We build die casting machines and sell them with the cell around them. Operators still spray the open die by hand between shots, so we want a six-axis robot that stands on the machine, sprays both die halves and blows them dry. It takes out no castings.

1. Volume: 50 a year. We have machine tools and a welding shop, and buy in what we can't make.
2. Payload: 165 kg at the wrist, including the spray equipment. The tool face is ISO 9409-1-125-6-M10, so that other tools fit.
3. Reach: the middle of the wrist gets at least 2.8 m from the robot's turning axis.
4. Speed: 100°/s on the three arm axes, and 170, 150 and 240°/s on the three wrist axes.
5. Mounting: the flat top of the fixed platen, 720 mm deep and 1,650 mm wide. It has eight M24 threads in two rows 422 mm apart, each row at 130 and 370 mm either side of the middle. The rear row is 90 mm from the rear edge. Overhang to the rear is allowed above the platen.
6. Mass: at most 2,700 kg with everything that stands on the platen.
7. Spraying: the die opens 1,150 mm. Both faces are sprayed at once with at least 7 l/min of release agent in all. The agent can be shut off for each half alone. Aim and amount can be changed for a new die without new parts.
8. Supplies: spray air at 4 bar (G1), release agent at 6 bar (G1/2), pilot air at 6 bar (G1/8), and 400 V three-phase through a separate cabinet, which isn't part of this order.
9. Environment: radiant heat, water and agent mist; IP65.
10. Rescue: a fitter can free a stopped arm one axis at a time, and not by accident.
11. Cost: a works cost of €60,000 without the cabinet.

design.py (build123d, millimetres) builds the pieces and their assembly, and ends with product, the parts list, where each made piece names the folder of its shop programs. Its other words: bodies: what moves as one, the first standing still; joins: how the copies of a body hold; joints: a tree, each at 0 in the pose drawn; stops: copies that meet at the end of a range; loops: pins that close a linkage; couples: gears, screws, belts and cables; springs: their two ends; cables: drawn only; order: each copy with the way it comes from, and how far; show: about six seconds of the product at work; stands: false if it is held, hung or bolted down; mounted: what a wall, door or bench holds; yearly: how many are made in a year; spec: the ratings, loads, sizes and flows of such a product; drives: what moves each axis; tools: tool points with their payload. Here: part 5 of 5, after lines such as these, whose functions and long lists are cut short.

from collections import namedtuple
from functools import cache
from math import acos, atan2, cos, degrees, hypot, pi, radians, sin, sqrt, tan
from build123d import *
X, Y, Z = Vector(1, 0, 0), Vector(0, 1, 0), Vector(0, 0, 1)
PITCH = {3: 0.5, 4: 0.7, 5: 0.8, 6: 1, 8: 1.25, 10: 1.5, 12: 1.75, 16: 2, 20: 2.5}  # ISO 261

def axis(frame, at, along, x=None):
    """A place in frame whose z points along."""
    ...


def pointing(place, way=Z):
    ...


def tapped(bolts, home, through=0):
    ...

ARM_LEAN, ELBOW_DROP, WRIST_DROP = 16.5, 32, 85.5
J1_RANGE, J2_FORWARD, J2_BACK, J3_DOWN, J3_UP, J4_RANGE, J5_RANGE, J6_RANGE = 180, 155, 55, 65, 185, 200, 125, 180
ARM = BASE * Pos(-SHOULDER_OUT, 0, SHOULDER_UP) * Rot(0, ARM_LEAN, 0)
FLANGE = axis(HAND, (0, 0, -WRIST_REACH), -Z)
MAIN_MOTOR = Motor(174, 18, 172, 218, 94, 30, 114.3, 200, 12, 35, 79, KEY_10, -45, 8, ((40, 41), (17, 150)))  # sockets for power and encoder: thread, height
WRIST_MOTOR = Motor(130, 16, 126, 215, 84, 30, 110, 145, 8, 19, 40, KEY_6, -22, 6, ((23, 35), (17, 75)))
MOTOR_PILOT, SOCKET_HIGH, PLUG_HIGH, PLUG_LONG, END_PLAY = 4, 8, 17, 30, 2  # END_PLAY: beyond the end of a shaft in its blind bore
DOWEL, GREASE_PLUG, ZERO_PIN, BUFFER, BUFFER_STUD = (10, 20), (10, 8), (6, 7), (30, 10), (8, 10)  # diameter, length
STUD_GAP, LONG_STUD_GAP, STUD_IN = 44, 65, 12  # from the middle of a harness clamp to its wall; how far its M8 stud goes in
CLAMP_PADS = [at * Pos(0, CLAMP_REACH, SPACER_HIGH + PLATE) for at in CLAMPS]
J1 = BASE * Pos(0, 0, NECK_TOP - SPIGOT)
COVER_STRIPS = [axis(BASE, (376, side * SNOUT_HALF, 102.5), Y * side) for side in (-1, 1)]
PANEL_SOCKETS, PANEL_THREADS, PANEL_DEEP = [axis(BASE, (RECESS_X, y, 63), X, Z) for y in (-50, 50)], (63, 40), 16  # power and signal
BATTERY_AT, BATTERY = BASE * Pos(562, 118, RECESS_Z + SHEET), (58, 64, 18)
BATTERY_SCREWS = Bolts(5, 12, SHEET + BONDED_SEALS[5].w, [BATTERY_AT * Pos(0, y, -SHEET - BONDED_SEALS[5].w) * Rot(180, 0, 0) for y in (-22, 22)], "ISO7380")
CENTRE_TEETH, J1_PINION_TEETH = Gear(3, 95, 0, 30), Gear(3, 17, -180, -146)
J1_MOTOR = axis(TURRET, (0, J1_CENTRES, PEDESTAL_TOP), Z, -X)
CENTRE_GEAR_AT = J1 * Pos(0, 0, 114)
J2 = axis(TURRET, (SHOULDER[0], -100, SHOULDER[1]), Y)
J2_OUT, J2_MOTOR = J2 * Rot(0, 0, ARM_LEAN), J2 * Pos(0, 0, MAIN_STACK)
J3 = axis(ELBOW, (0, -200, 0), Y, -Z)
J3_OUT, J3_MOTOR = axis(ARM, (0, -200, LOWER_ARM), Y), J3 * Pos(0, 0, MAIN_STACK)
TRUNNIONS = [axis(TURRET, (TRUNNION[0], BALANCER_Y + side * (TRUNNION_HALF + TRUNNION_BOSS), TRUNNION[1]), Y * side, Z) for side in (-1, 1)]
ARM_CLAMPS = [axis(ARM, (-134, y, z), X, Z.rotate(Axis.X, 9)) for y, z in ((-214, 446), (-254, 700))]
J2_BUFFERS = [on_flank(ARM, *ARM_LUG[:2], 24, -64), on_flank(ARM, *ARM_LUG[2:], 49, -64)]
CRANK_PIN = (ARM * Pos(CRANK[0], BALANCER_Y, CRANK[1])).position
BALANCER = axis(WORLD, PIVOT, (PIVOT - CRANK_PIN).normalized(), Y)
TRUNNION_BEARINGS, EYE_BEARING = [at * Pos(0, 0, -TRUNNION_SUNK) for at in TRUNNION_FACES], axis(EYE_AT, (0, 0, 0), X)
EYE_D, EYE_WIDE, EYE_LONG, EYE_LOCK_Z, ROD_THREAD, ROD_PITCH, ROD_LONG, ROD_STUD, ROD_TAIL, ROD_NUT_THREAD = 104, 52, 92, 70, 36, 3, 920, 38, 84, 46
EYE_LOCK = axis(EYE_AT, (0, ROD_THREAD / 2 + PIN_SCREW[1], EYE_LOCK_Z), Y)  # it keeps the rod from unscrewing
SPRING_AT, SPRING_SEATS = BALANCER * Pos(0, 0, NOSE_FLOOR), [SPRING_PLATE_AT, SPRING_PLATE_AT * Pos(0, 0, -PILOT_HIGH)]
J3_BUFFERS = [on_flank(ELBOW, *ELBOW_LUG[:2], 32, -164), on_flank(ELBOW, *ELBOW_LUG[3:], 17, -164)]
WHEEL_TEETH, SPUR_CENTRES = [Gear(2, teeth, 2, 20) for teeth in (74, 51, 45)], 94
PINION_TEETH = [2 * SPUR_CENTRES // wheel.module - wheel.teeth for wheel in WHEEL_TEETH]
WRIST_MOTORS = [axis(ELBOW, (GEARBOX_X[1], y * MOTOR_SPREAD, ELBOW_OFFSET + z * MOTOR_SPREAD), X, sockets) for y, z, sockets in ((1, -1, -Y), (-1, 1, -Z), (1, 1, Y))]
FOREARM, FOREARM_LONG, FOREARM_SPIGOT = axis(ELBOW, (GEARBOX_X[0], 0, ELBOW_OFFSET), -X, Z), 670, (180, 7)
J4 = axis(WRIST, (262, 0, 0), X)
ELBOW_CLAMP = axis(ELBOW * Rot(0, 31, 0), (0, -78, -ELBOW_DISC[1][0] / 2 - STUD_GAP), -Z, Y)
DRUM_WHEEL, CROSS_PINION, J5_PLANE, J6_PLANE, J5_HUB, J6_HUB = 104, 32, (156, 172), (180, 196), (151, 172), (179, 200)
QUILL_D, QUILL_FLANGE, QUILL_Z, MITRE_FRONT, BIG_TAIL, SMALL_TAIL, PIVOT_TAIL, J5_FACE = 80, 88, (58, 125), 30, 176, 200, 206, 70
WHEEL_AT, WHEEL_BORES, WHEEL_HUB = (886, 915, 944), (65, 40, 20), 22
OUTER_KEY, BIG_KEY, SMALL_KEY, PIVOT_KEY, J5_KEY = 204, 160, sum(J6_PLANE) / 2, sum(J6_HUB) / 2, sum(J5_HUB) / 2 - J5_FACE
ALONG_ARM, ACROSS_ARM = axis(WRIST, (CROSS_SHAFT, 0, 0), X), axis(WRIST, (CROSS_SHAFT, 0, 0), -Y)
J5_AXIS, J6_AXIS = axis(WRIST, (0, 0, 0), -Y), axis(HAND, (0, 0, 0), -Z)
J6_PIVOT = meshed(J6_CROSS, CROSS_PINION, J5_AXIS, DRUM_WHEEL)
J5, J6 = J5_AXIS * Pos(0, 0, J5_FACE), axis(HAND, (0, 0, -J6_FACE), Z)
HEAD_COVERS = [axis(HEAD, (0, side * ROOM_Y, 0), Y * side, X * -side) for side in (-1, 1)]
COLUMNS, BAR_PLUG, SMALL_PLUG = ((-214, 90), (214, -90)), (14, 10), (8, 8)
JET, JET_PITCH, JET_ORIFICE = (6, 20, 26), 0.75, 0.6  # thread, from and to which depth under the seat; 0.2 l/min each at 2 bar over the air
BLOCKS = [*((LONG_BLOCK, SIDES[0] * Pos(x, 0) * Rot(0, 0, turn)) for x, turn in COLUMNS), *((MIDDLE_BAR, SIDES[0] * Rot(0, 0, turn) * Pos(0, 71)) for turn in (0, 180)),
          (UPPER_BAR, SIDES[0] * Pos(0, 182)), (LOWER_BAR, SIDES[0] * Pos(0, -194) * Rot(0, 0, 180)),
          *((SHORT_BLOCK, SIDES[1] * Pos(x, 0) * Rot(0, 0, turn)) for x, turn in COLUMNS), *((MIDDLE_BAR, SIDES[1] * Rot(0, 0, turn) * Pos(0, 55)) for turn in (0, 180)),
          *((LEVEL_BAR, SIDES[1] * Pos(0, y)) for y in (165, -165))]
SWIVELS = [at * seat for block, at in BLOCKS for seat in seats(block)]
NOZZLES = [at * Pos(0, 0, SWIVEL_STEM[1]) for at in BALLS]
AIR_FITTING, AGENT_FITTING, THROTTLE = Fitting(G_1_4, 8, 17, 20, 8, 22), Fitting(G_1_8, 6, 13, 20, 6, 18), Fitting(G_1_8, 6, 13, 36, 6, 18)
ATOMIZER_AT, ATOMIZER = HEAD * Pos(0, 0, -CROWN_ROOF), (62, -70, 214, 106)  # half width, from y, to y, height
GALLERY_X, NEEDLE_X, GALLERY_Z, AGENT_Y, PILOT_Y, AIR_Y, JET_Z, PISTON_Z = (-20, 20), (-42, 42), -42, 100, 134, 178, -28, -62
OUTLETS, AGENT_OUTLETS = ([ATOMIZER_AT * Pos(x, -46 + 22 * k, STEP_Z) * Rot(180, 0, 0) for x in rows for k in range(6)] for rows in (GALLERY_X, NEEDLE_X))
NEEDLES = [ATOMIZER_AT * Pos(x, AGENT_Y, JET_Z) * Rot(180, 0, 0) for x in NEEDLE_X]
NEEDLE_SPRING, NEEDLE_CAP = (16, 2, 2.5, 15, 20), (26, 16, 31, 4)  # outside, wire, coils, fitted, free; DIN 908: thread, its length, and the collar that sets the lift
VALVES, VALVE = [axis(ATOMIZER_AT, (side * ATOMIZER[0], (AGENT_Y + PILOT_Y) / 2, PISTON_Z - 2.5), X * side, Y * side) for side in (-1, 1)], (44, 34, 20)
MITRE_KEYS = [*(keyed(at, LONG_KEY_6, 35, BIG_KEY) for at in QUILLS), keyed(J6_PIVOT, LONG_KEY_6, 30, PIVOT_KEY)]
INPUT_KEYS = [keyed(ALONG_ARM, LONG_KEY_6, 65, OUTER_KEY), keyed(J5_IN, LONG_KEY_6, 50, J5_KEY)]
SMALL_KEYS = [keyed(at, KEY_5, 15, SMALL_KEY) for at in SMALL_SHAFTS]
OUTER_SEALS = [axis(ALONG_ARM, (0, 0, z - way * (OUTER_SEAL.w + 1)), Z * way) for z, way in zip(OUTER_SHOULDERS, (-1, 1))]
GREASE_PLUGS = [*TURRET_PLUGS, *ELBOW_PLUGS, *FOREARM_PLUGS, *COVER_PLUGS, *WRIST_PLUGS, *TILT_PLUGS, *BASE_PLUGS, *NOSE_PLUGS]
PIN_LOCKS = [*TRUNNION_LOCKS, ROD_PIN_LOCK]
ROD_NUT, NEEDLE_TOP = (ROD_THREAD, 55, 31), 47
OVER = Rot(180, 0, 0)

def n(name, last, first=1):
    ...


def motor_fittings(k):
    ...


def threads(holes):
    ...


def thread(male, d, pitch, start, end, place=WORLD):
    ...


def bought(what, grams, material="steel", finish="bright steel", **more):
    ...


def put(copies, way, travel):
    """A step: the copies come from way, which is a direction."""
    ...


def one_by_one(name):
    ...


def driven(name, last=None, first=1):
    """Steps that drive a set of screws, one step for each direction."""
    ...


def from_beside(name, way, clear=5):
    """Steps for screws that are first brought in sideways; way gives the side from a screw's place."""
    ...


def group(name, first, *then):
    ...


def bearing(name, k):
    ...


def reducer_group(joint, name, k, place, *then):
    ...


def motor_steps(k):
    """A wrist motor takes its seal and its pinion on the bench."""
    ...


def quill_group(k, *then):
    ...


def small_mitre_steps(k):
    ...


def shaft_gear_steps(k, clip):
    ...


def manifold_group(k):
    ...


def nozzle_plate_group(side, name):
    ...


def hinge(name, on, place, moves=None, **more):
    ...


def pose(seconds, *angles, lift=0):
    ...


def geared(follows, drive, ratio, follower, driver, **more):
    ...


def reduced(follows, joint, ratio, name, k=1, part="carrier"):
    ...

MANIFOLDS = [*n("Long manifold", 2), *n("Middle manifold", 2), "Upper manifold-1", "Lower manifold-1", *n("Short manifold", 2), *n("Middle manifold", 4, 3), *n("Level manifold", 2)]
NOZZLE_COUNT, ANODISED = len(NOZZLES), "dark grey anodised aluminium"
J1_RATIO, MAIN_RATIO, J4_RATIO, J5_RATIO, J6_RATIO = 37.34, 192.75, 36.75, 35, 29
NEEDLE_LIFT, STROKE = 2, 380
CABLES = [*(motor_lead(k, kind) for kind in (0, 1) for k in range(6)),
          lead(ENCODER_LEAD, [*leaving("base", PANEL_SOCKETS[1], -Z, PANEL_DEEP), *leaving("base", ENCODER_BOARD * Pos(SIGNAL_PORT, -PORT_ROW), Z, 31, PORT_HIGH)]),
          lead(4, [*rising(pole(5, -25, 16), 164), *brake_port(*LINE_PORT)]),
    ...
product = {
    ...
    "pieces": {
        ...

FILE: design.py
        "Rod nut": bought("prevailing torque hexagon nut M36 x 3, class 10", 390, threads=[thread(False, ROD_THREAD, ROD_PITCH, 0, ROD_NUT[2])]),
        **{name: bought(f"screw plug DIN 906 M{d} x {pitch}", round(d * d * length / 190), "stainless steel", "stainless steel", threads=[thread(True, d, pitch, 0, -length)]) for name, (d, length), pitch in
           (("Grease plug", GREASE_PLUG, 1), ("Cross hole plug", GREASE_PLUG, 1), ("Gallery plug", (20, 10), 1.5), ("Agent gallery plug", BAR_PLUG, 1.5),
            ("Manifold plug", BAR_PLUG, 1.5), ("Small manifold plug", SMALL_PLUG, 1))},
        **{name: bought(f"keyed right-angle {what} connector M{d}, {rating}", grams, "zinc", "nickel", threads=[thread(False, d, 1, 0, SOCKET_HIGH)]) for name, what, (d, _), rating, grams in
           (("Power plug", "servo power", MAIN_MOTOR.sockets[0], "8 poles, 630 V 70 A", 330), ("Wrist power plug", "servo power", WRIST_MOTOR.sockets[0], "8 poles, 630 V 30 A", 120),
            ("Encoder plug", "signal", MAIN_MOTOR.sockets[1], "12 poles", 60))},
        **{name: bought(f"keyed circular panel connector M{d}, {what}, IP67", grams, "zinc", "blackened steel", threads=[thread(True, d, 1.5, 0, -PANEL_DEEP)]) for name, d, what, grams in
           (("Power socket", PANEL_THREADS[0], "630 V, 10 poles of 70 A and 20 of 20 A", 380), ("Signal socket", PANEL_THREADS[1], "17 poles, 60 V 5 A", 200))},
        **{f"{name} socket nut": bought(f"lock nut M{d} x 1.5", grams, "brass", "nickel", threads=[thread(False, d, 1.5, 0, high)]) for name, d, high, grams in
           (("Power", PANEL_THREADS[0], 6, 56), ("Signal", PANEL_THREADS[1], 5, 24))},
        "Earth lug": bought("ring terminal DIN 46234 5-6", 2, "copper", "tin"),
        **{name: bought(f"rubber-lined split pipe clamp {span} with M8 stud, {gap} from the wall", 90, finish="zinc steel", threads=[thread(True, 8, PITCH[8], 6 - gap, -gap - STUD_IN)])
           for name, span, gap in (("Base harness clamp", "44 to 49", STUD_GAP), ("Tall harness clamp", "37 to 42", LONG_STUD_GAP), ("Harness clamp", "31 to 35", STUD_GAP))},
        "Valve socket": bought("keyed circular panel connector M16, 4 poles, 60 V 4 A, IP67", 20, "brass", "nickel", threads=[thread(True, 16, 1.5, 0, -14)]),
        "Battery pack": bought("encoder backup battery pack 4.5 V, three alkaline AA cells in a holder with its lid on top", 95, "ABS", "black plastic", threads=threads(tapped(BATTERY_SCREWS, BATTERY_AT))),
        "Pilot valve": bought("3/2 solenoid valve for flange mounting, 24 V 0.75 W, 6 bar", 95, "aluminium", "black plastic"),
        **{name: bought(what, grams, "brass", "nickel", threads=[thread(True, *size.thread, 0, -size.stud)]) for name, what, size, grams in
           (("Push-in fitting", "push-in fitting G1/4 for 8 mm tube", AIR_FITTING, 18), ("Agent fitting", "push-in fitting G1/8 for 6 mm tube", AGENT_FITTING, 11),
            ("Throttle", "push-in needle throttle G1/8 for 6 mm tube, with lock nut, for water to 10 bar", THROTTLE, 28))},
        "Agent jet": bought("anti-drip spray jet 0.6 mm with built-in check valve, opens at 0.5 bar, taper thread M6 x 0.75", 4, "stainless steel", "stainless steel",
                            threads=[thread(True, JET[0], JET_PITCH, -JET[1], -JET[2])]),
    },
    "bodies": {
        "base": ["Foot-1", "Base-1", "J1 reducer carrier-1"],
        "turret": ["Turret-1", "Cheek-1", *n("Cheek screw", 6), *n("Dowel", 4, 3), "J1 reducer case-1", "J1 lip seal-1", *n("J1 case screw", 20), "Sleeve seal-1", "J1 needle bearing-1", *motor_fittings(1), *motor_fittings(2),
                   "Main reducer case-1", "Main lip seal-1", *n("Main case screw", 16), *n("Trunnion pin", 2), *n("Pin set screw", 2), *n("Grease plug", 4), "Tall harness clamp-1",
                   "Harness clamp-1", "Hatch grommet-1", *n("Trunnion bearing inner ring", 2)],
        "J1 input": ["J1 reducer input-1", "Centre gear-1", *n("Centre gear screw", 6)],
        "J1 rotor": ["Main motor rotor-1", "Main motor key-1", "J1 pinion-1", "J1 pinion screw-1"],
        "J2 rotor": ["Main motor rotor-2", "Main motor key-2", "Main reducer input-1"],
        "lower arm": ["Lower arm-1", *n("Main reducer carrier", 2), *n("Main O-ring", 2), *n("Main carrier screw", 24), "Side cover-1", *n("Side cover washer", 6), *n("Side cover screw", 6),
                      *n("Hub cover", 2), *n("Hub cover washer", 2), *n("Hub cover screw", 2), "Rod pin-1", "Pin set screw-3", *n("Harness clamp", 3, 2), "Shoulder grommet-1", "Elbow grommet-1",
                      "Eye bearing inner ring-1", *n("Dowel", 8, 7), *n("Stop buffer", 2)],
        "balancer": ["Balancer casing-1", "Balancer nose-1", *n("Nose screw", 8), "Balancer cap-1", *n("Cap screw", 4), "Guide tube-1", *n("Rod bush", 2), "Rod wiper-1",
                     *n("Grease plug", 18, 17), "Membrane vent-2", "Vent nut-2", *n("Trunnion bearing outer ring", 2), "Outer spring-1", "Inner spring-1"],
        "balancer rod": ["Balancer rod-1", "Spring plate-1", "Rod nut-1", "Rod eye-1", "Eye bearing outer ring-1", "Eye set screw-1"],
        "forearm": ["Elbow housing-1", "Forearm-1", *n("Forearm screw", 8), "Main reducer case-2", "Main lip seal-2", *n("Main case screw", 32, 17), *n("Grease plug", 10, 5), "Harness clamp-4", *n("Stop buffer", 4, 3), "Large needle bearing-2", *n("Outer shaft seal", 2),
                    *(copy for k in (3, 4, 5, 6) for copy in motor_fittings(k)), *n("Shaft bearing outer ring", 2), "Tail bearing outer ring-1", "J4 reducer case-1", "J4 lip seal-1", *n("J4 case screw", 12), *n("Thread insert", 12)],
        "J3 rotor": ["Main motor rotor-3", "Main motor key-3", "Main reducer input-2"],
        **{f"J{k + 3} rotor": [f"Wrist motor rotor-{k}", f"Wrist motor key-{k}", f"J{k + 3} pinion-1", f"Pinion screw-{k}"] for k in (1, 2, 3)},
        "J4 shaft": ["Outer shaft-1", "J4 shaft gear-1", "Shaft gear key-1", "Circlip 65-1", *n("Shaft bearing inner ring", 2), "Large needle bearing-1", "Middle shaft seal-1", "Input key-1", "J4 reducer input-1"],
        "wrist": ["Wrist housing-1", "Wrist cover-1", *n("Wrist cover screw", 6), *n("Cover tail screw", 4), *n("Wrist cover dowel", 2), "J4 reducer carrier-1", "J4 O-ring-1", "Middle shaft seal-2", *n("J4 carrier screw", 10), "Dowel-9", *n("Quill", 2),
                  *n("Mitre bearing outer ring", 4), "Tail bearing outer ring-2", "J5 reducer case-1", "J5 lip seal-1", *n("J5 case screw", 12), *n("Thread insert", 24, 13), *n("Grease plug", 13, 11)],
        "J5 shaft": ["Middle shaft-1", "J5 shaft gear-1", "Shaft gear key-2", "Circlip 40-1", "Shaft thrust washer-1", "Steady bush-1", "Mid-span needle bearing-1", "Inner shaft seal-1"],
        "J5 mitre": ["Hollow mitre gear-1", "Circlip 35-1", "Mitre key-1", *n("Mitre bearing inner ring", 2), *n("Needle bearing", 2)],
        "J5 cross shaft": ["Hollow mitre gear-2", "J5 cross pinion-1", "Circlip 35-2", "Circlip 35-5", "Mitre key-2", *n("Mitre bearing inner ring", 4, 3), *n("Needle bearing", 4, 3)],
        "J5 input": ["J5 reducer input-1", "J5 drum gear-1", "Input key-2", "Circlip 50-1"],
        "tilting body": ["Tilting body-1", "J5 reducer carrier-1", *n("J5 carrier screw", 10), "Dowel-10", *n("Grease plug", 15, 14), "Quill-3", "Quill circlip-1", "Bearing carrier-1",
                         *n("Mitre bearing outer ring", 7, 5), "J6 reducer case-1", "J6 lip seal-1", *n("J6 case screw", 12), *n("Thread insert", 36, 25)],
        "J6 shaft": ["Inner shaft-1", "J6 shaft gear-1", "Shaft gear key-3", "Circlip 20-1", "Tail bearing inner ring-1"],
        "J6 mitre": ["Small mitre gear-1", "Circlip 15-1", "Small mitre key-1", *n("Thrust washer", 2)],
        "J6 cross shaft": ["Small mitre gear-2", "J6 cross pinion-1", *n("Circlip 15", 3, 2), "Small mitre key-2", *n("Thrust washer", 4, 3)],
        "J6 drum gear": ["J6 drum gear-1"],
        "J6 pivot shaft": ["Pivot mitre gear-1", "Mitre key-4", "Circlip 35-4", "Circlip 30-1", "Mitre bearing inner ring-7", "Tail bearing inner ring-2"],
        "J6 input": ["Hollow mitre gear-3", "J6 reducer input-1", "Mitre key-3", "Circlip 35-3", *n("Mitre bearing inner ring", 6, 5)],
        "tool": ["Tool flange-1", "J6 reducer carrier-1", *n("J6 carrier screw", 6), "Dowel-5", "Dowel-11", "Lance adapter-1", *n("Adapter screw", 6), "Lance-1", "Lance foot-1", *n("Lance screw", 4),
                 "Head crown-1", "Head floor-1", "Outer nozzle plate-1", "Inner nozzle plate-1", *n("Nozzle plate screw", 8), *n("Head cover", 2), *n("Head cover screw", 16), *MANIFOLDS,
                 *n("Manifold plug", 24), *n("Swivel socket", NOZZLE_COUNT), *n("Swivel ball", NOZZLE_COUNT),
                 *n("Manifold screw", 24), *n("Nozzle", NOZZLE_COUNT), *n("Horn", NOZZLE_COUNT), *n("Horn collar", NOZZLE_COUNT), "Atomizer-1", *n("Atomizer screw", 4), *n("Needle spring", 2), *n("Needle cap", 2),
                 *n("Gallery plug", 2), "Cross hole plug-1", *n("Agent gallery plug", 2), *n("Pilot valve", 2), *n("Valve screw", 4), "Valve socket-1", *n("Push-in fitting", 24),
                 *n("Needle seat", 2), *n("Agent fitting", 12), *n("Throttle", 12), *n("Small manifold plug", 24), *n("Agent jet", NOZZLE_COUNT)],
        **{f"needle {k}": [f"Shut-off needle-{k}", f"Stem O-ring-{k}", f"Piston O-ring-{k}"] for k in (1, 2)},
    },
    # The reducers' screws are class 12.9. At 30 kN each, friction alone holds 2600 N m at the J4 carrier and 2700 N m at the J5 carrier.
    # Screws go in with medium threadlocker, and plugs, fittings and nozzles with thread sealant. The fixed faces of the gear rooms take liquid gasket. None is listed
    "joins": [
        # MAG fillet welds on the bracket and the lance, TIG seams on the connection box and the horns, stud welds on the tray
        *([post, plate, "weld"] for post in n("Post", 6) for plate in ("Foot-1", "Deck-1")),
        *([f"Side gusset-{k}", other, "weld"] for k, post in enumerate((1, 3, 4, 6), 1) for other in (f"Post-{post}", "Foot-1")),
        *([f"Rear gusset-{k}", other, "weld"] for k in (1, 2, 3) for other in (f"Post-{k + 3}", "Deck-1")),
        *([f"Clamp block-{k}", other, "weld"] for k in (1, 2, 3, 4) for other in (f"Clamp arm-{k}", "Deck-1")),
        *([copy, "Deck-1", "weld"] for copy in n("Clamp rest", 4)), *([copy, "Sub-plate-1", "weld"] for copy in n("Adjuster block", 2)),
        ["Lance-1", "Lance adapter-1", "weld"], ["Lance-1", "Lance foot-1", "weld"], *([f"{name} grommet-1", "Lower arm-1", "glue"] for name in ("Shoulder", "Elbow")),
        *([side, other, "weld"] for side in n("Box side", 2) for other in ("Box tray-1", "Box wall-1", "Box rim-1")),
        ["Box wall-1", "Box tray-1", "weld"], ["Box rim-1", "Box tray-1", "weld"], ["Box rim-1", "Box wall-1", "weld"], *([stud, "Box tray-1", "weld"] for stud in (*n("Hood stud", 2), "Earth stud-1")),
        ["Hatch grommet-1", "Turret-1", "glue"], *([copy, "Base-1", "glue"] for copy in n("Cover strip", 2)), *([copy, "Box tray-1", "snap"] for copy in n("Button boot", 6)),
        *([copy, "Wrist housing-1", "glue"] for copy in n("Quill", 2)), *([copy, "Tilting body-1", "glue"] for copy in ("Quill-3", "Bearing carrier-1")),
        *([horn, other, "weld"] for name in ("Nozzle", "Horn collar") for horn, other in zip(n("Horn", NOZZLE_COUNT), n(name, NOZZLE_COUNT))),
        ["Quill circlip-1", "Tilting body-1", "snap"],
        *([f"Circlip {clip}", shaft, "snap"] for shaft, clips in {
            "Outer shaft-1": ["65-1"], "Middle shaft-1": ["40-1"], "Inner shaft-1": ["20-1"], "J5 reducer input-1": ["50-1"], "Pivot mitre gear-1": ["35-4", "30-1"], "Hollow mitre gear-1": ["35-1"],
            "Hollow mitre gear-2": ["35-2", "35-5"], "Hollow mitre gear-3": ["35-3"], "Small mitre gear-1": ["15-1"], "Small mitre gear-2": ["15-2", "15-3"]}.items() for clip in clips),
        *([copy, holder, "press"] for holder, copies in {
            "Base-1": n("Dowel", 2), "Tool flange-1": ["Dowel-5"], "J1 reducer carrier-1": ["Dowel-6"], "Main reducer carrier-1": ["Dowel-7"], "Main reducer carrier-2": ["Dowel-8"],
            "J5 reducer carrier-1": ["Dowel-10"], "J6 reducer carrier-1": ["Dowel-11"],
            "Turret-1": [*n("Dowel", 4, 3), "Sleeve seal-1", "J1 needle bearing-1", *n("Main input seal", 2)],
            "Balancer casing-1": n("Trunnion bearing outer ring", 2), "Balancer nose-1": ["Guide tube-1", "Rod wiper-1"], "Guide tube-1": n("Rod bush", 2), "Rod eye-1": ["Eye bearing outer ring-1"],
            "Elbow housing-1": ["Main input seal-3", "Large needle bearing-2"], "Forearm-1": [*n("Shaft bearing outer ring", 2), *n("Outer shaft seal", 2), *n("Thread insert", 12)],
            "Middle shaft-1": ["Steady bush-1", "Mid-span needle bearing-1", "Inner shaft seal-1"], "J4 reducer carrier-1": ["Middle shaft seal-2", "Dowel-9"],
            **{f"Wrist motor-{k}": [f"Wrist input seal-{k}"] for k in (1, 2, 3)},
            "Outer shaft-1": [*n("Shaft bearing inner ring", 2), "Large needle bearing-1", "Middle shaft seal-1"], "Inner shaft-1": ["Tail bearing inner ring-1"],
            "Wrist housing-1": [*n("Wrist cover dowel", 2), *n("Thread insert", 24, 13)], "Tilting body-1": n("Thread insert", 36, 25), "Atomizer-1": n("Needle seat", 2),
            "Bearing carrier-1": ["Mitre bearing outer ring-7"], "Pivot mitre gear-1": ["Mitre bearing inner ring-7", "Tail bearing inner ring-2"],
            **{f"Quill-{k}": n("Mitre bearing outer ring", 2 * k, 2 * k - 1) for k in (1, 2, 3)},
            **{f"Hollow mitre gear-{k}": [*n("Mitre bearing inner ring", 2 * k, 2 * k - 1), *n("Needle bearing", min(2 * k, 4), 2 * k - 1)] for k in (1, 2, 3)},
            **{f"{name} reducer case-{k}": [f"{name} lip seal-{k}"] for name, k in (("J1", 1), ("Main", 1), ("Main", 2), ("J4", 1), ("J5", 1), ("J6", 1))},
        }.items() for copy in copies),
    ],
    "joints": [
        hinge("J1", "base", J1, "turret", range=[-J1_RANGE, J1_RANGE]),
        hinge("J2", "turret", J2, "lower arm", range=[-J2_FORWARD - ARM_LEAN, J2_BACK - ARM_LEAN]),
        hinge("J3", "lower arm", J3, "forearm", range=[ELBOW_DROP - J3_DOWN, ELBOW_DROP + J3_UP]),
        hinge("J4", "forearm", J4, "wrist", range=[-J4_RANGE, J4_RANGE]),
        hinge("J5", "wrist", J5, "tilting body", range=[-J5_RANGE - WRIST_DROP, J5_RANGE - WRIST_DROP]),
        hinge("J6", "tilting body", J6 * OVER, "tool", range=[-J6_RANGE, J6_RANGE]),
        hinge("balancer swing", "turret", axis(BALANCER, (0, 0, 0), X), "balancer", range=[-12, 20]),
        {"name": "balancer stroke", "type": "slide", "on": "balancer", "moves": "balancer rod", "at": SPRING_AT.position, "axis": pointing(BALANCER), "range": [-STROKE, 9]},
        hinge("J1 input", "turret", CENTRE_GEAR_AT), hinge("J1 rotor", "turret", J1_MOTOR), hinge("J2 rotor", "turret", J2_MOTOR), hinge("J3 rotor", "forearm", J3_MOTOR),
        *(hinge(f"J{k} rotor", "forearm", at) for k, at in enumerate(WRIST_MOTORS, 4)),
        *(hinge(f"J{k} shaft", "forearm", ALONG_ARM * Pos(0, 0, z)) for k, z in enumerate(WHEEL_AT, 4)),
        *(hinge(f"J{k} {name}", "wrist", at * Pos(0, 0, QUILL_Z[0])) for k in (5, 6) for name, at in (("mitre", ALONG_ARM), ("cross shaft", ACROSS_ARM))),
        hinge("J5 input", "wrist", J5), hinge("J6 drum gear", "wrist", J6_PIVOT * Pos(0, 0, PIVOT_KEY)), hinge("J6 pivot shaft", "tilting body", J5), hinge("J6 input", "tilting body", J6_AXIS * Pos(0, 0, QUILL_Z[0])),
        *({"name": f"needle {k}", "type": "slide", "on": "tool", "moves": f"needle {k}", "at": at.position, "axis": pointing(at), "range": [0, NEEDLE_LIFT]} for k, at in enumerate(NEEDLES, 1)),
    ],
    "stops": [{"joint": f"needle {k}", "at": at, "between": [f"Shut-off needle-{k}", other]} for k in (1, 2) for at, other in ((0, f"Needle seat-{k}"), (NEEDLE_LIFT, f"Needle cap-{k}"))],

    # The first loop is the balancer's pin. The others are no pins but parallel keys: each pair turns as one shaft, and carries a train across J4 or J5
    "loops": [{"between": ["balancer rod", "lower arm"], "at": CRANK_PIN, "axis": Y},
              {"between": ["J5 shaft", "J5 mitre"], "at": MITRE_KEYS[0].position, "axis": pointing(ALONG_ARM)},
              {"between": ["J6 drum gear", "J6 pivot shaft"], "at": MITRE_KEYS[3].position, "axis": Y},
              {"between": ["J6 shaft", "J6 mitre"], "at": SMALL_KEYS[0].position, "axis": pointing(ALONG_ARM)}],
    "couples": [
        reduced("J1 input", "J1", J1_RATIO, "J1"), geared("J1 rotor", "J1 input", -CENTRE_TEETH.teeth / J1_PINION_TEETH.teeth, "J1 pinion-1", "Centre gear-1"),
        reduced("J2 rotor", "J2", MAIN_RATIO, "Main"), reduced("J3 rotor", "J3", -MAIN_RATIO, "Main", 2),
        reduced("J4 shaft", "J4", -J4_RATIO, "J4"), reduced("J5 input", "J5", -J5_RATIO, "J5"), reduced("J6 input", "J6", -J6_RATIO, "J6"),
        geared("J5 cross shaft", "J5 input", -DRUM_WHEEL / CROSS_PINION, "J5 cross pinion-1", "J5 drum gear-1"),
        geared("J5 mitre", "J5 cross shaft", -1, "Hollow mitre gear-1", "Hollow mitre gear-2"),
        geared("J6 pivot shaft", "J6 input", -1, "Pivot mitre gear-1", "Hollow mitre gear-3"),
        geared("J6 cross shaft", "J6 drum gear", -DRUM_WHEEL / CROSS_PINION, "J6 cross pinion-1", "J6 drum gear-1"),
        geared("J6 mitre", "J6 cross shaft", -1, "Small mitre gear-1", "Small mitre gear-2"),
        *(geared(f"J{k} rotor", f"J{k} shaft", -WHEEL_TEETH[k - 4].teeth / PINION_TEETH[k - 4], f"J{k} pinion-1", f"J{k} shaft gear-1") for k in (4, 5, 6)),
    ],
    "springs": [*({"copy": copy, "from": ["balancer", SPRING_AT.position], "to": ["balancer rod", seat.position]} for copy, seat in zip(("Outer spring-1", "Inner spring-1"), SPRING_SEATS)),
                *({"copy": f"Needle spring-{k}", "from": ["tool", (at * Pos(0, 0, NEEDLE_TOP + NEEDLE_SPRING[3])).position], "to": [f"needle {k}", (at * Pos(0, 0, NEEDLE_TOP)).position]}
                  for k, at in enumerate(NEEDLES, 1))],
    # Rated: the motor's torque times the ratio at 80 %, or the reducer's rating where that is less. Peak: 2.5 times the reducer's rating, and twice in the wrist, whose keys then bear 96 MPa at most.
    # The 165 kg of payload include the spray tool. With them on the level forearm J3 holds 3850 N m. At full reach J2 bears 9500, of which the balancer takes 5800;
    # what is left to the drive is 3950 at most at any lean with the forearm ahead, and 4400 with the forearm over the back.
    "drives": [
        {"joint": "J1", "by": ["Main motor-1", "Main motor rotor-1"], "rated": 4900, "peak": 12250, "speed": 100, "brake": True},
        {"joint": "J2", "by": ["Main motor-2", "Main motor rotor-2"], "rated": 4600, "peak": 12250, "speed": 100, "brake": True},
        {"joint": "J3", "by": ["Main motor-3", "Main motor rotor-3"], "rated": 4600, "peak": 12250, "speed": 100, "brake": True},
        {"joint": "J4", "by": ["Wrist motor-1", "Wrist motor rotor-1"], "rated": 980, "peak": 1960, "speed": 170, "brake": True},
        {"joint": "J5", "by": ["Wrist motor-2", "Wrist motor rotor-2"], "rated": 930, "peak": 1860, "speed": 150, "brake": True, "with": "J4"},
        {"joint": "J6", "by": ["Wrist motor-3", "Wrist motor rotor-3"], "rated": 490, "peak": 980, "speed": 240, "brake": True, "with": "J5"},  # it turns with J4 too
    ],
    "tools": [{"on": "Tool flange-1", "at": FLANGE.position, "payload_kg": 165}],
    # The controller stands in a cabinet of its own. Its rails reach the arm at the two sockets of the connection box:
    #   400 V three-phase from six servo amplifiers, 21 A each for J1 to J3 (60 A for a second) and 8 A for J4 to J6 (15 A): power socket,
    #     then leads 1 to 3 (4 x 6 mm2, 21 A in the bundle) and 4 to 6 (4 x 1.5 mm2, 9 A) to the motors' power plugs
    #   24 V 5 A from the six brake outputs (lead 14, with their return): power socket, brake release board, then the 2 x 0.75 mm2 pairs 17 to 22 (JST VH, 0.33 to 1.25 mm2, 10 A),
    #     which are spliced behind the socket to the pairs inside leads 1 to 6, and run to the brakes (0.9 A and 0.5 A)
    #   24 V 5 A from the release supply, which no stop button cuts: power socket, lead 15, key switch, lead 16, the board's six release buttons.
    #     One hand holds the key and the other a button; without the key the buttons have no supply, for a diode after each switch blocks the way back from an open brake
    #   5 V 1.5 A from the axis cards: signal socket, lead 13, encoder board, then leads 7 to 12 to the six encoders, which also report the motors' temperature switches
    #   4.5 V 1 mA from the battery pack by leads 23 and 24 and a 100 mA fuse on the encoder board: it keeps the encoders' turn counts
    #   Protective earth: power socket, lead 25 to the box, lead 26 to the base, each on a stud or screw of its own and bare metal, and a core in each of leads 1 to 6
    #   24 V 0.1 A from two controller outputs, in the machine's hose package: valve socket, then leads 27 and 28 to the two pilot valves
    # The stop buttons on cabinet and pendant brake the motors and cut the brake outputs, and then open the amplifiers' contactors (stop category 1).
    # A 33 V clamp on each coil lets its spring brake close at once. Leads 29 to 40 are the manifolds' air tubes, and 41 to 52 their agent tubes.
    # The hoses for release agent, spray air and pilot air, and the valve that shuts off the spray air, belong to the die casting machine
    "cables": CABLES,
    "order": [
        {"put": ["Foot-1"]}, put(n("Post", 6), Z, 50), put(n("Side gusset", 4), Z, 320), put("Deck-1", Z, 50), put(n("Rear gusset", 3), X, 700),
        put(n("Clamp rest", 4), Z, 50), put(n("Clamp block", 4), Z, 50), put(n("Clamp arm", 4), Z, 50), put(n("Spacer", 6), Z, 50),
        group("sub-plate", "Sub-plate-1", put(n("Adjuster block", 2), Z, 50)), put("@sub-plate", -X, 1200),
        *(put(f"Clamp pad-{k}", pointing(at, Y), 100) for k, at in enumerate(CLAMP_PADS, 1)), *driven("Sub-plate screw"), *driven("Clamp bolt"),
        # The turning axis is built upside down
        reducer_group("J1", "J1", 1, J1, put("Dowel-6", -Z, 30), put("J1 O-ring-1", -Z, 20), put("Centre gear-1", Z, 40), *driven("Centre gear screw")),
        group("base", "Base-1", put(n("Dowel", 2), -Z, 30), put("Earth lug-2", -Z, 20), *driven("Base earth screw")),
        group("turning axis", "Turret-1", put("Sleeve seal-1", -Z, 120), put("J1 needle bearing-1", Z, 130),
              *motor_steps(1), put("J1 pinion-1", -Z, 240), *driven("J1 pinion screw"), put("@J1 reducer", -Z, 120), *driven("J1 case screw"),
              put("@base", -Z, 60), *driven("J1 carrier screw"), put("Cable sleeve-1", -Z, 400), *driven("Sleeve screw"), put("Tall harness clamp-1", Z, 30)),
        put("@turning axis", Z, 150), *one_by_one("Base screw"), *driven("Adjuster bolt"),
        # Shoulder
        reducer_group("J2", "Main", 1, J2, put("Dowel-7", -Y, 30), put("Main O-ring-1", -Y, 20)), put("@J2 reducer", -Y, 150), *driven("Main case screw", 16), *motor_steps(2),
        group("lower arm", "Lower arm-1", put(["Shoulder grommet-1", "Elbow grommet-1"], Y, 30), *(put(f"Stop buffer-{k}", at, 20) for k, at in enumerate(J2_BUFFERS, 1))),
        put("@lower arm", -Y, 100), *driven("Main carrier screw", 12), {"put": ["Hub cover-1"], "path": [Y * -22, pointing(ARM, -Z) * 320]}, put("Hub cover washer-1", -Y, 20), *driven("Hub cover screw", 1),
        # Balancer. A caged press with a guide mandrel squeezes the springs between nose and plate while the nut is run on. The eye then rests on the nose
        # and holds the preload, and the casing goes over the closed cartridge. On the robot, a screw jig in the rear opening pushes the eye out to its pin; the cap comes last
        group("rod", "Rod eye-1", put(bearing("Eye", 1), EYE_BEARING, 60), put("Balancer rod-1", BALANCER, 60), put("Eye set screw-1", EYE_LOCK, 45)),
        group("guide", "Guide tube-1", put("Rod bush-1", BALANCER * OVER, 90), put("Rod bush-2", BALANCER, 90)),
        group("balancer", "Balancer nose-1", put("@guide", BALANCER, 100), put("Rod wiper-1", BALANCER * OVER, 30), put("@rod", BALANCER * OVER, 1000), put(["Outer spring-1", "Inner spring-1"], BALANCER, 950),
              put("Spring plate-1", BALANCER, 100), put("Rod nut-1", BALANCER, 60), put("Balancer casing-1", BALANCER, 900), *driven("Nose screw"),
              *(put(bearing("Trunnion", k), at, 50) for k, at in enumerate(TRUNNION_BEARINGS, 1))),
        put("@balancer", BALANCER, 1100), put(n("Dowel", 4, 3), -Y, 30), put("Cheek-1", -Y, 60), *driven("Cheek screw"),
        *(put(f"Trunnion pin-{k}", at, 100) for k, at in enumerate(TRUNNIONS, 1)), put("Rod pin-1", -Y, 200), *(put(f"Pin set screw-{k}", at, 45) for k, at in enumerate(PIN_LOCKS, 1)),
        group("cap", "Balancer cap-1", put("Membrane vent-2", BALANCER, 20), put("Vent nut-2", BALANCER * OVER, 20)), put("@cap", BALANCER, 20), *driven("Cap screw"),
        # Elbow, forearm and its three shafts
        reducer_group("J3", "Main", 2, J3, put("Dowel-8", -Y, 30), put("Main O-ring-2", -Y, 20)),
        group("elbow", "Elbow housing-1", put("Large needle bearing-2", FOREARM, 80), put("@J3 reducer", -Y, 150), *driven("Main case screw", 32, 17), *motor_steps(3),
              *(put(f"Stop buffer-{k}", at, 20) for k, at in enumerate(J3_BUFFERS, 3))),
        put("@elbow", Y, 100), *driven("Main carrier screw", 24, 13), put("Hub cover-2", -Y, 30), put("Hub cover washer-2", -Y, 20), *driven("Hub cover screw", 2, 2),
        group("middle shaft", "Middle shaft-1", put("Mid-span needle bearing-1", FOREARM, 400), put("Steady bush-1", ALONG_ARM, 30), put("Inner shaft seal-1", ALONG_ARM, 20)),
        group("forearm", "Forearm-1", put(n("Thread insert", 12), FOREARM, 30), put("Outer shaft-1", ALONG_ARM, 750), *(put(f"Outer shaft seal-{k}", at, 70) for k, at in enumerate(OUTER_SEALS, 1)),
              put(bearing("Shaft", 1), FOREARM, 60), put(bearing("Shaft", 2), ALONG_ARM, 60), put("Middle shaft seal-1", ALONG_ARM, 40), put("Large needle bearing-1", ALONG_ARM, 40),
              *shaft_gear_steps(1, 65), put("Input key-1", INPUT_KEYS[0], 15), put("@middle shaft", FOREARM, 800), *shaft_gear_steps(2, 40), put("Inner shaft-1", FOREARM, 900),
              put("Shaft thrust washer-1", ALONG_ARM, 60), *shaft_gear_steps(3, 20), put(bearing("Tail", 1), ALONG_ARM, 30)),
        put("@forearm", FOREARM, 130), *one_by_one("Forearm screw"),
        reducer_group("J4", "J4", 1, J4, put("Dowel-9", FOREARM, 30), put("J4 O-ring-1", FOREARM, 20), put("Middle shaft seal-2", FOREARM, 20)),
        # The wrist is built on a bench
        quill_group(1, *small_mitre_steps(1)), quill_group(2, *small_mitre_steps(2)),
        quill_group(3), reducer_group("J5", "J5", 1, J5, put("Input key-2", INPUT_KEYS[1], 15), put("Dowel-10", Y, 30)), reducer_group("J6", "J6", 1, J6, put("Dowel-11", FLANGE, 30)),
        group("pivot shaft", "Bearing carrier-1", put(bearing("Mitre", 7), Y, 30), put("Pivot mitre gear-1", Y, 180), put("Circlip 35-4", -Y, 160)),
        group("flange", "Tool flange-1", put("Dowel-5", FLANGE, 30)),
        group("tilting body", "Tilting body-1", put(n("Thread insert", 36, 25), FLANGE, 30), put("@pivot shaft", -Y, 70), put("@quill 3", FLANGE, 160), put("Quill circlip-1", FLANGE, 60), put("@J6 reducer", FLANGE, 70), *driven("J6 case screw"),
              put("@flange", FLANGE, 30), *driven("J6 carrier screw")),
        group("wrist", "Wrist housing-1", put(n("Thread insert", 24, 13), -Y, 40), put("@quill 1", ALONG_ARM, 130), put("@quill 2", -Y, 130), put("@J5 reducer", -Y, 80), *driven("J5 case screw"),
              put("@tilting body", Y, 260), *driven("J5 carrier screw"), put("J5 cross pinion-1", -Y, 90), put("Circlip 35-5", -Y, 40), put("J5 drum gear-1", -Y, 80), put("Circlip 50-1", -Y, 60),
              put("J6 cross pinion-1", -Y, 40), put("Circlip 15-3", -Y, 20), put("Mitre key-4", MITRE_KEYS[3], 15),
              put("J6 drum gear-1", -Y, 60), put("Circlip 30-1", -Y, 40), put(bearing("Tail", 2), -Y, 30), put(n("Wrist cover dowel", 2), -Y, 30), put("Wrist cover-1", -Y, 110), *driven("Wrist cover screw"),
              *driven("Cover tail screw"), put("@J4 reducer", J4, 100), *driven("J4 carrier screw")),
        # Each shaft is turned onto its key through the open motor seats, and the wrist is turned out of the driver's way at each screw; the motors follow, each into one mesh
        put("@wrist", FOREARM, 120), *from_beside("J4 case screw", lambda at: pointing(at, X), 12), *motor_steps(4), *motor_steps(5), *motor_steps(6), *(put(f"Grease plug-{k}", at, 20) for k, at in enumerate(GREASE_PLUGS, 1)),
        # Wiring and covers
        {"put": ["Base harness clamp-1"], "path": [Z * 14, X * 150]}, put("Hatch grommet-1", Z, 30), put("Harness clamp-1", Z, 30),
        *({"put": [f"Harness clamp-{k}"], "path": [pointing(at) * 50, Y * -180]} for k, at in enumerate(ARM_CLAMPS, 2)), put("Harness clamp-4", ELBOW_CLAMP, 30),
        group("encoder board", "Encoder board-1", put(n("Standoff", 4), -Z, 20), *driven("Board screw", 4)),
        group("brake board", "Brake release board-1", put(n("Standoff", 8, 5), X, 20), *driven("Board screw", 8, 5)),
        group("tray", "Box tray-1", put(n("Hood stud", 2), X, 20), put("Earth stud-1", -X, 20), put("Box wall-1", -X, 20), put(n("Box side", 2), Z, 200), put("Box rim-1", Z, 20),
              *({"put": [copy], "path": [X * -40, Y * 20, Z * 100]} for copy in ("Earth lug-1", "Box nut-3")),
              put(n("Button boot", 6), X, 20), put("Membrane vent-1", -Z, 20), put("Vent nut-1", Z, 20),
              put(["Power socket-1", "Signal socket-1", "Key switch-1"], X, 30), put(["Power socket nut-1", "Signal socket nut-1", "Key switch contacts-1"], -X, 20),
              put(["Harness gland-1", "Gland insert-1"], -X, 30), put("Gland nut-1", X, 20), put("@encoder board", Z, 200), {"put": ["@brake board"], "path": [X * -30, Z * 100]},
              put(n("Standoff sealing washer", 4), -Z, 20), put(n("Standoff sealing washer", 8, 5), X, 20), *driven("Standoff screw"),
              {"put": ["Battery pack-1"], "path": [Z * 5, X * -20, Z * 120]}, put(n("Battery sealing washer", 2), -Z, 20), *driven("Battery screw")),
        put("@tray", X, 60), *from_beside("Tray screw", lambda at: (Y * at.position.Y).normalized()), put("Socket hood-1", X, 20), put(n("Box nut", 2), X, 20),
        put("Lid gasket-1", Z, 20), put("Box lid-1", Z, 20), *driven("Lid screw"), *(put(f"Cover strip-{k}", at, 20) for k, at in enumerate(COVER_STRIPS, 1)),
        put("Box cover-1", Z, 220), *driven("Box screw"), put("Side cover-1", -Y, 20), put(n("Side cover washer", 6), -Y, 20), *driven("Side cover screw"),
        # Spray head
        *(group(f"needle {k}", f"Shut-off needle-{k}", put([f"Stem O-ring-{k}", f"Piston O-ring-{k}"], Z, 60)) for k in (1, 2)),
        group("atomizer", "Atomizer-1", put(n("Needle seat", 2), -Z, 90), put("@needle 1", -Z, 90), put("@needle 2", -Z, 90), put(n("Needle spring", 2), -Z, 40), put(n("Needle cap", 2), -Z, 20), put(n("Gallery plug", 2), -Y, 20),
              put("Cross hole plug-1", X, 20), put(n("Agent gallery plug", 2), -Y, 20), *(put(f"Pilot valve-{k}", at, 20) for k, at in enumerate(VALVES, 1)), *driven("Valve screw"),
              put(n("Push-in fitting", 24, 13), -Z, 20), put(n("Agent fitting", 12), -Z, 20)),
        *(manifold_group(k) for k in range(len(BLOCKS))), nozzle_plate_group(0, "Outer"), nozzle_plate_group(1, "Inner"),
        *(group(f"nozzle {k}", f"Nozzle-{k}", put(f"Horn-{k}", at, 20), put(f"Horn collar-{k}", at, 20)) for k, at in enumerate(NOZZLES, 1)),
        group("head", "Head crown-1", put("@atomizer", -Z, 50), *driven("Atomizer screw"), put("Valve socket-1", Z, 30), put("@Outer", -X, 50), *driven("Nozzle plate screw", 1), *driven("Nozzle plate screw", 3, 3),
              put("Head floor-1", -Z, 40), *driven("Nozzle plate screw", 2, 2), *driven("Nozzle plate screw", 4, 4), put("@Inner", X, 50), *driven("Nozzle plate screw", 8, 5),
              *(put([f"Swivel socket-{k}", f"Swivel ball-{k}"], at, 30) for k, at in enumerate(SWIVELS, 1)),
              *(put(f"@nozzle {k}", at, 20) for k, at in enumerate(NOZZLES, 1)), *(put(f"Head cover-{k}", at, 20) for k, at in enumerate(HEAD_COVERS, 1)), *driven("Head cover screw")),
        group("lance", "Lance foot-1", put("Lance-1", Z, 30), put("Lance adapter-1", Z, 30)), put("@lance", FLANGE, 30), *one_by_one("Adapter screw"), put("@head", -Z, 40), *driven("Lance screw"),
    ],
    "show": [
        pose(1.2, 35, -10, 22, 20, 12, 18), pose(1.2, 0, -70, 66, 0, -4, 0), pose(1.7, 0, -108, 80, 0, -28, -10, lift=NEEDLE_LIFT),
        pose(1.2, 0, -78, 62, 0, -16, 10, lift=NEEDLE_LIFT), pose(1.3, 0, 0, 0, 0, 0, 0),
    ],
    "stands": False,
    "mounted": ["Foot-1"],
    "spec": {"grams": 2300000, "volts": 400, "ip": 65, "mates": [["Tool flange-1", "PCD 125"], ["Atomizer-1", "G1/2"], ["Atomizer-1", "G1"]],
             "flows": [flow for k in (1, 2) for flow in (
                 {"of": "air", "bar": 4, "in": (ATOMIZER_AT * Pos(0, AIR_Y, -10)).position, "out": (OUTLETS[6 * k - 6] * Pos(0, 0, -4)).position, "bore": 6},
                 {"of": "water", "bar": 6, "in": (ATOMIZER_AT * Pos(0, AGENT_Y, -10)).position, "out": (AGENT_OUTLETS[6 * k - 6] * Pos(0, 0, -4)).position, "bore": 1,
                  "open": {f"needle {k}": NEEDLE_LIFT}, "shut": {"needle 1": 0, "needle 2": 0}})]},
}
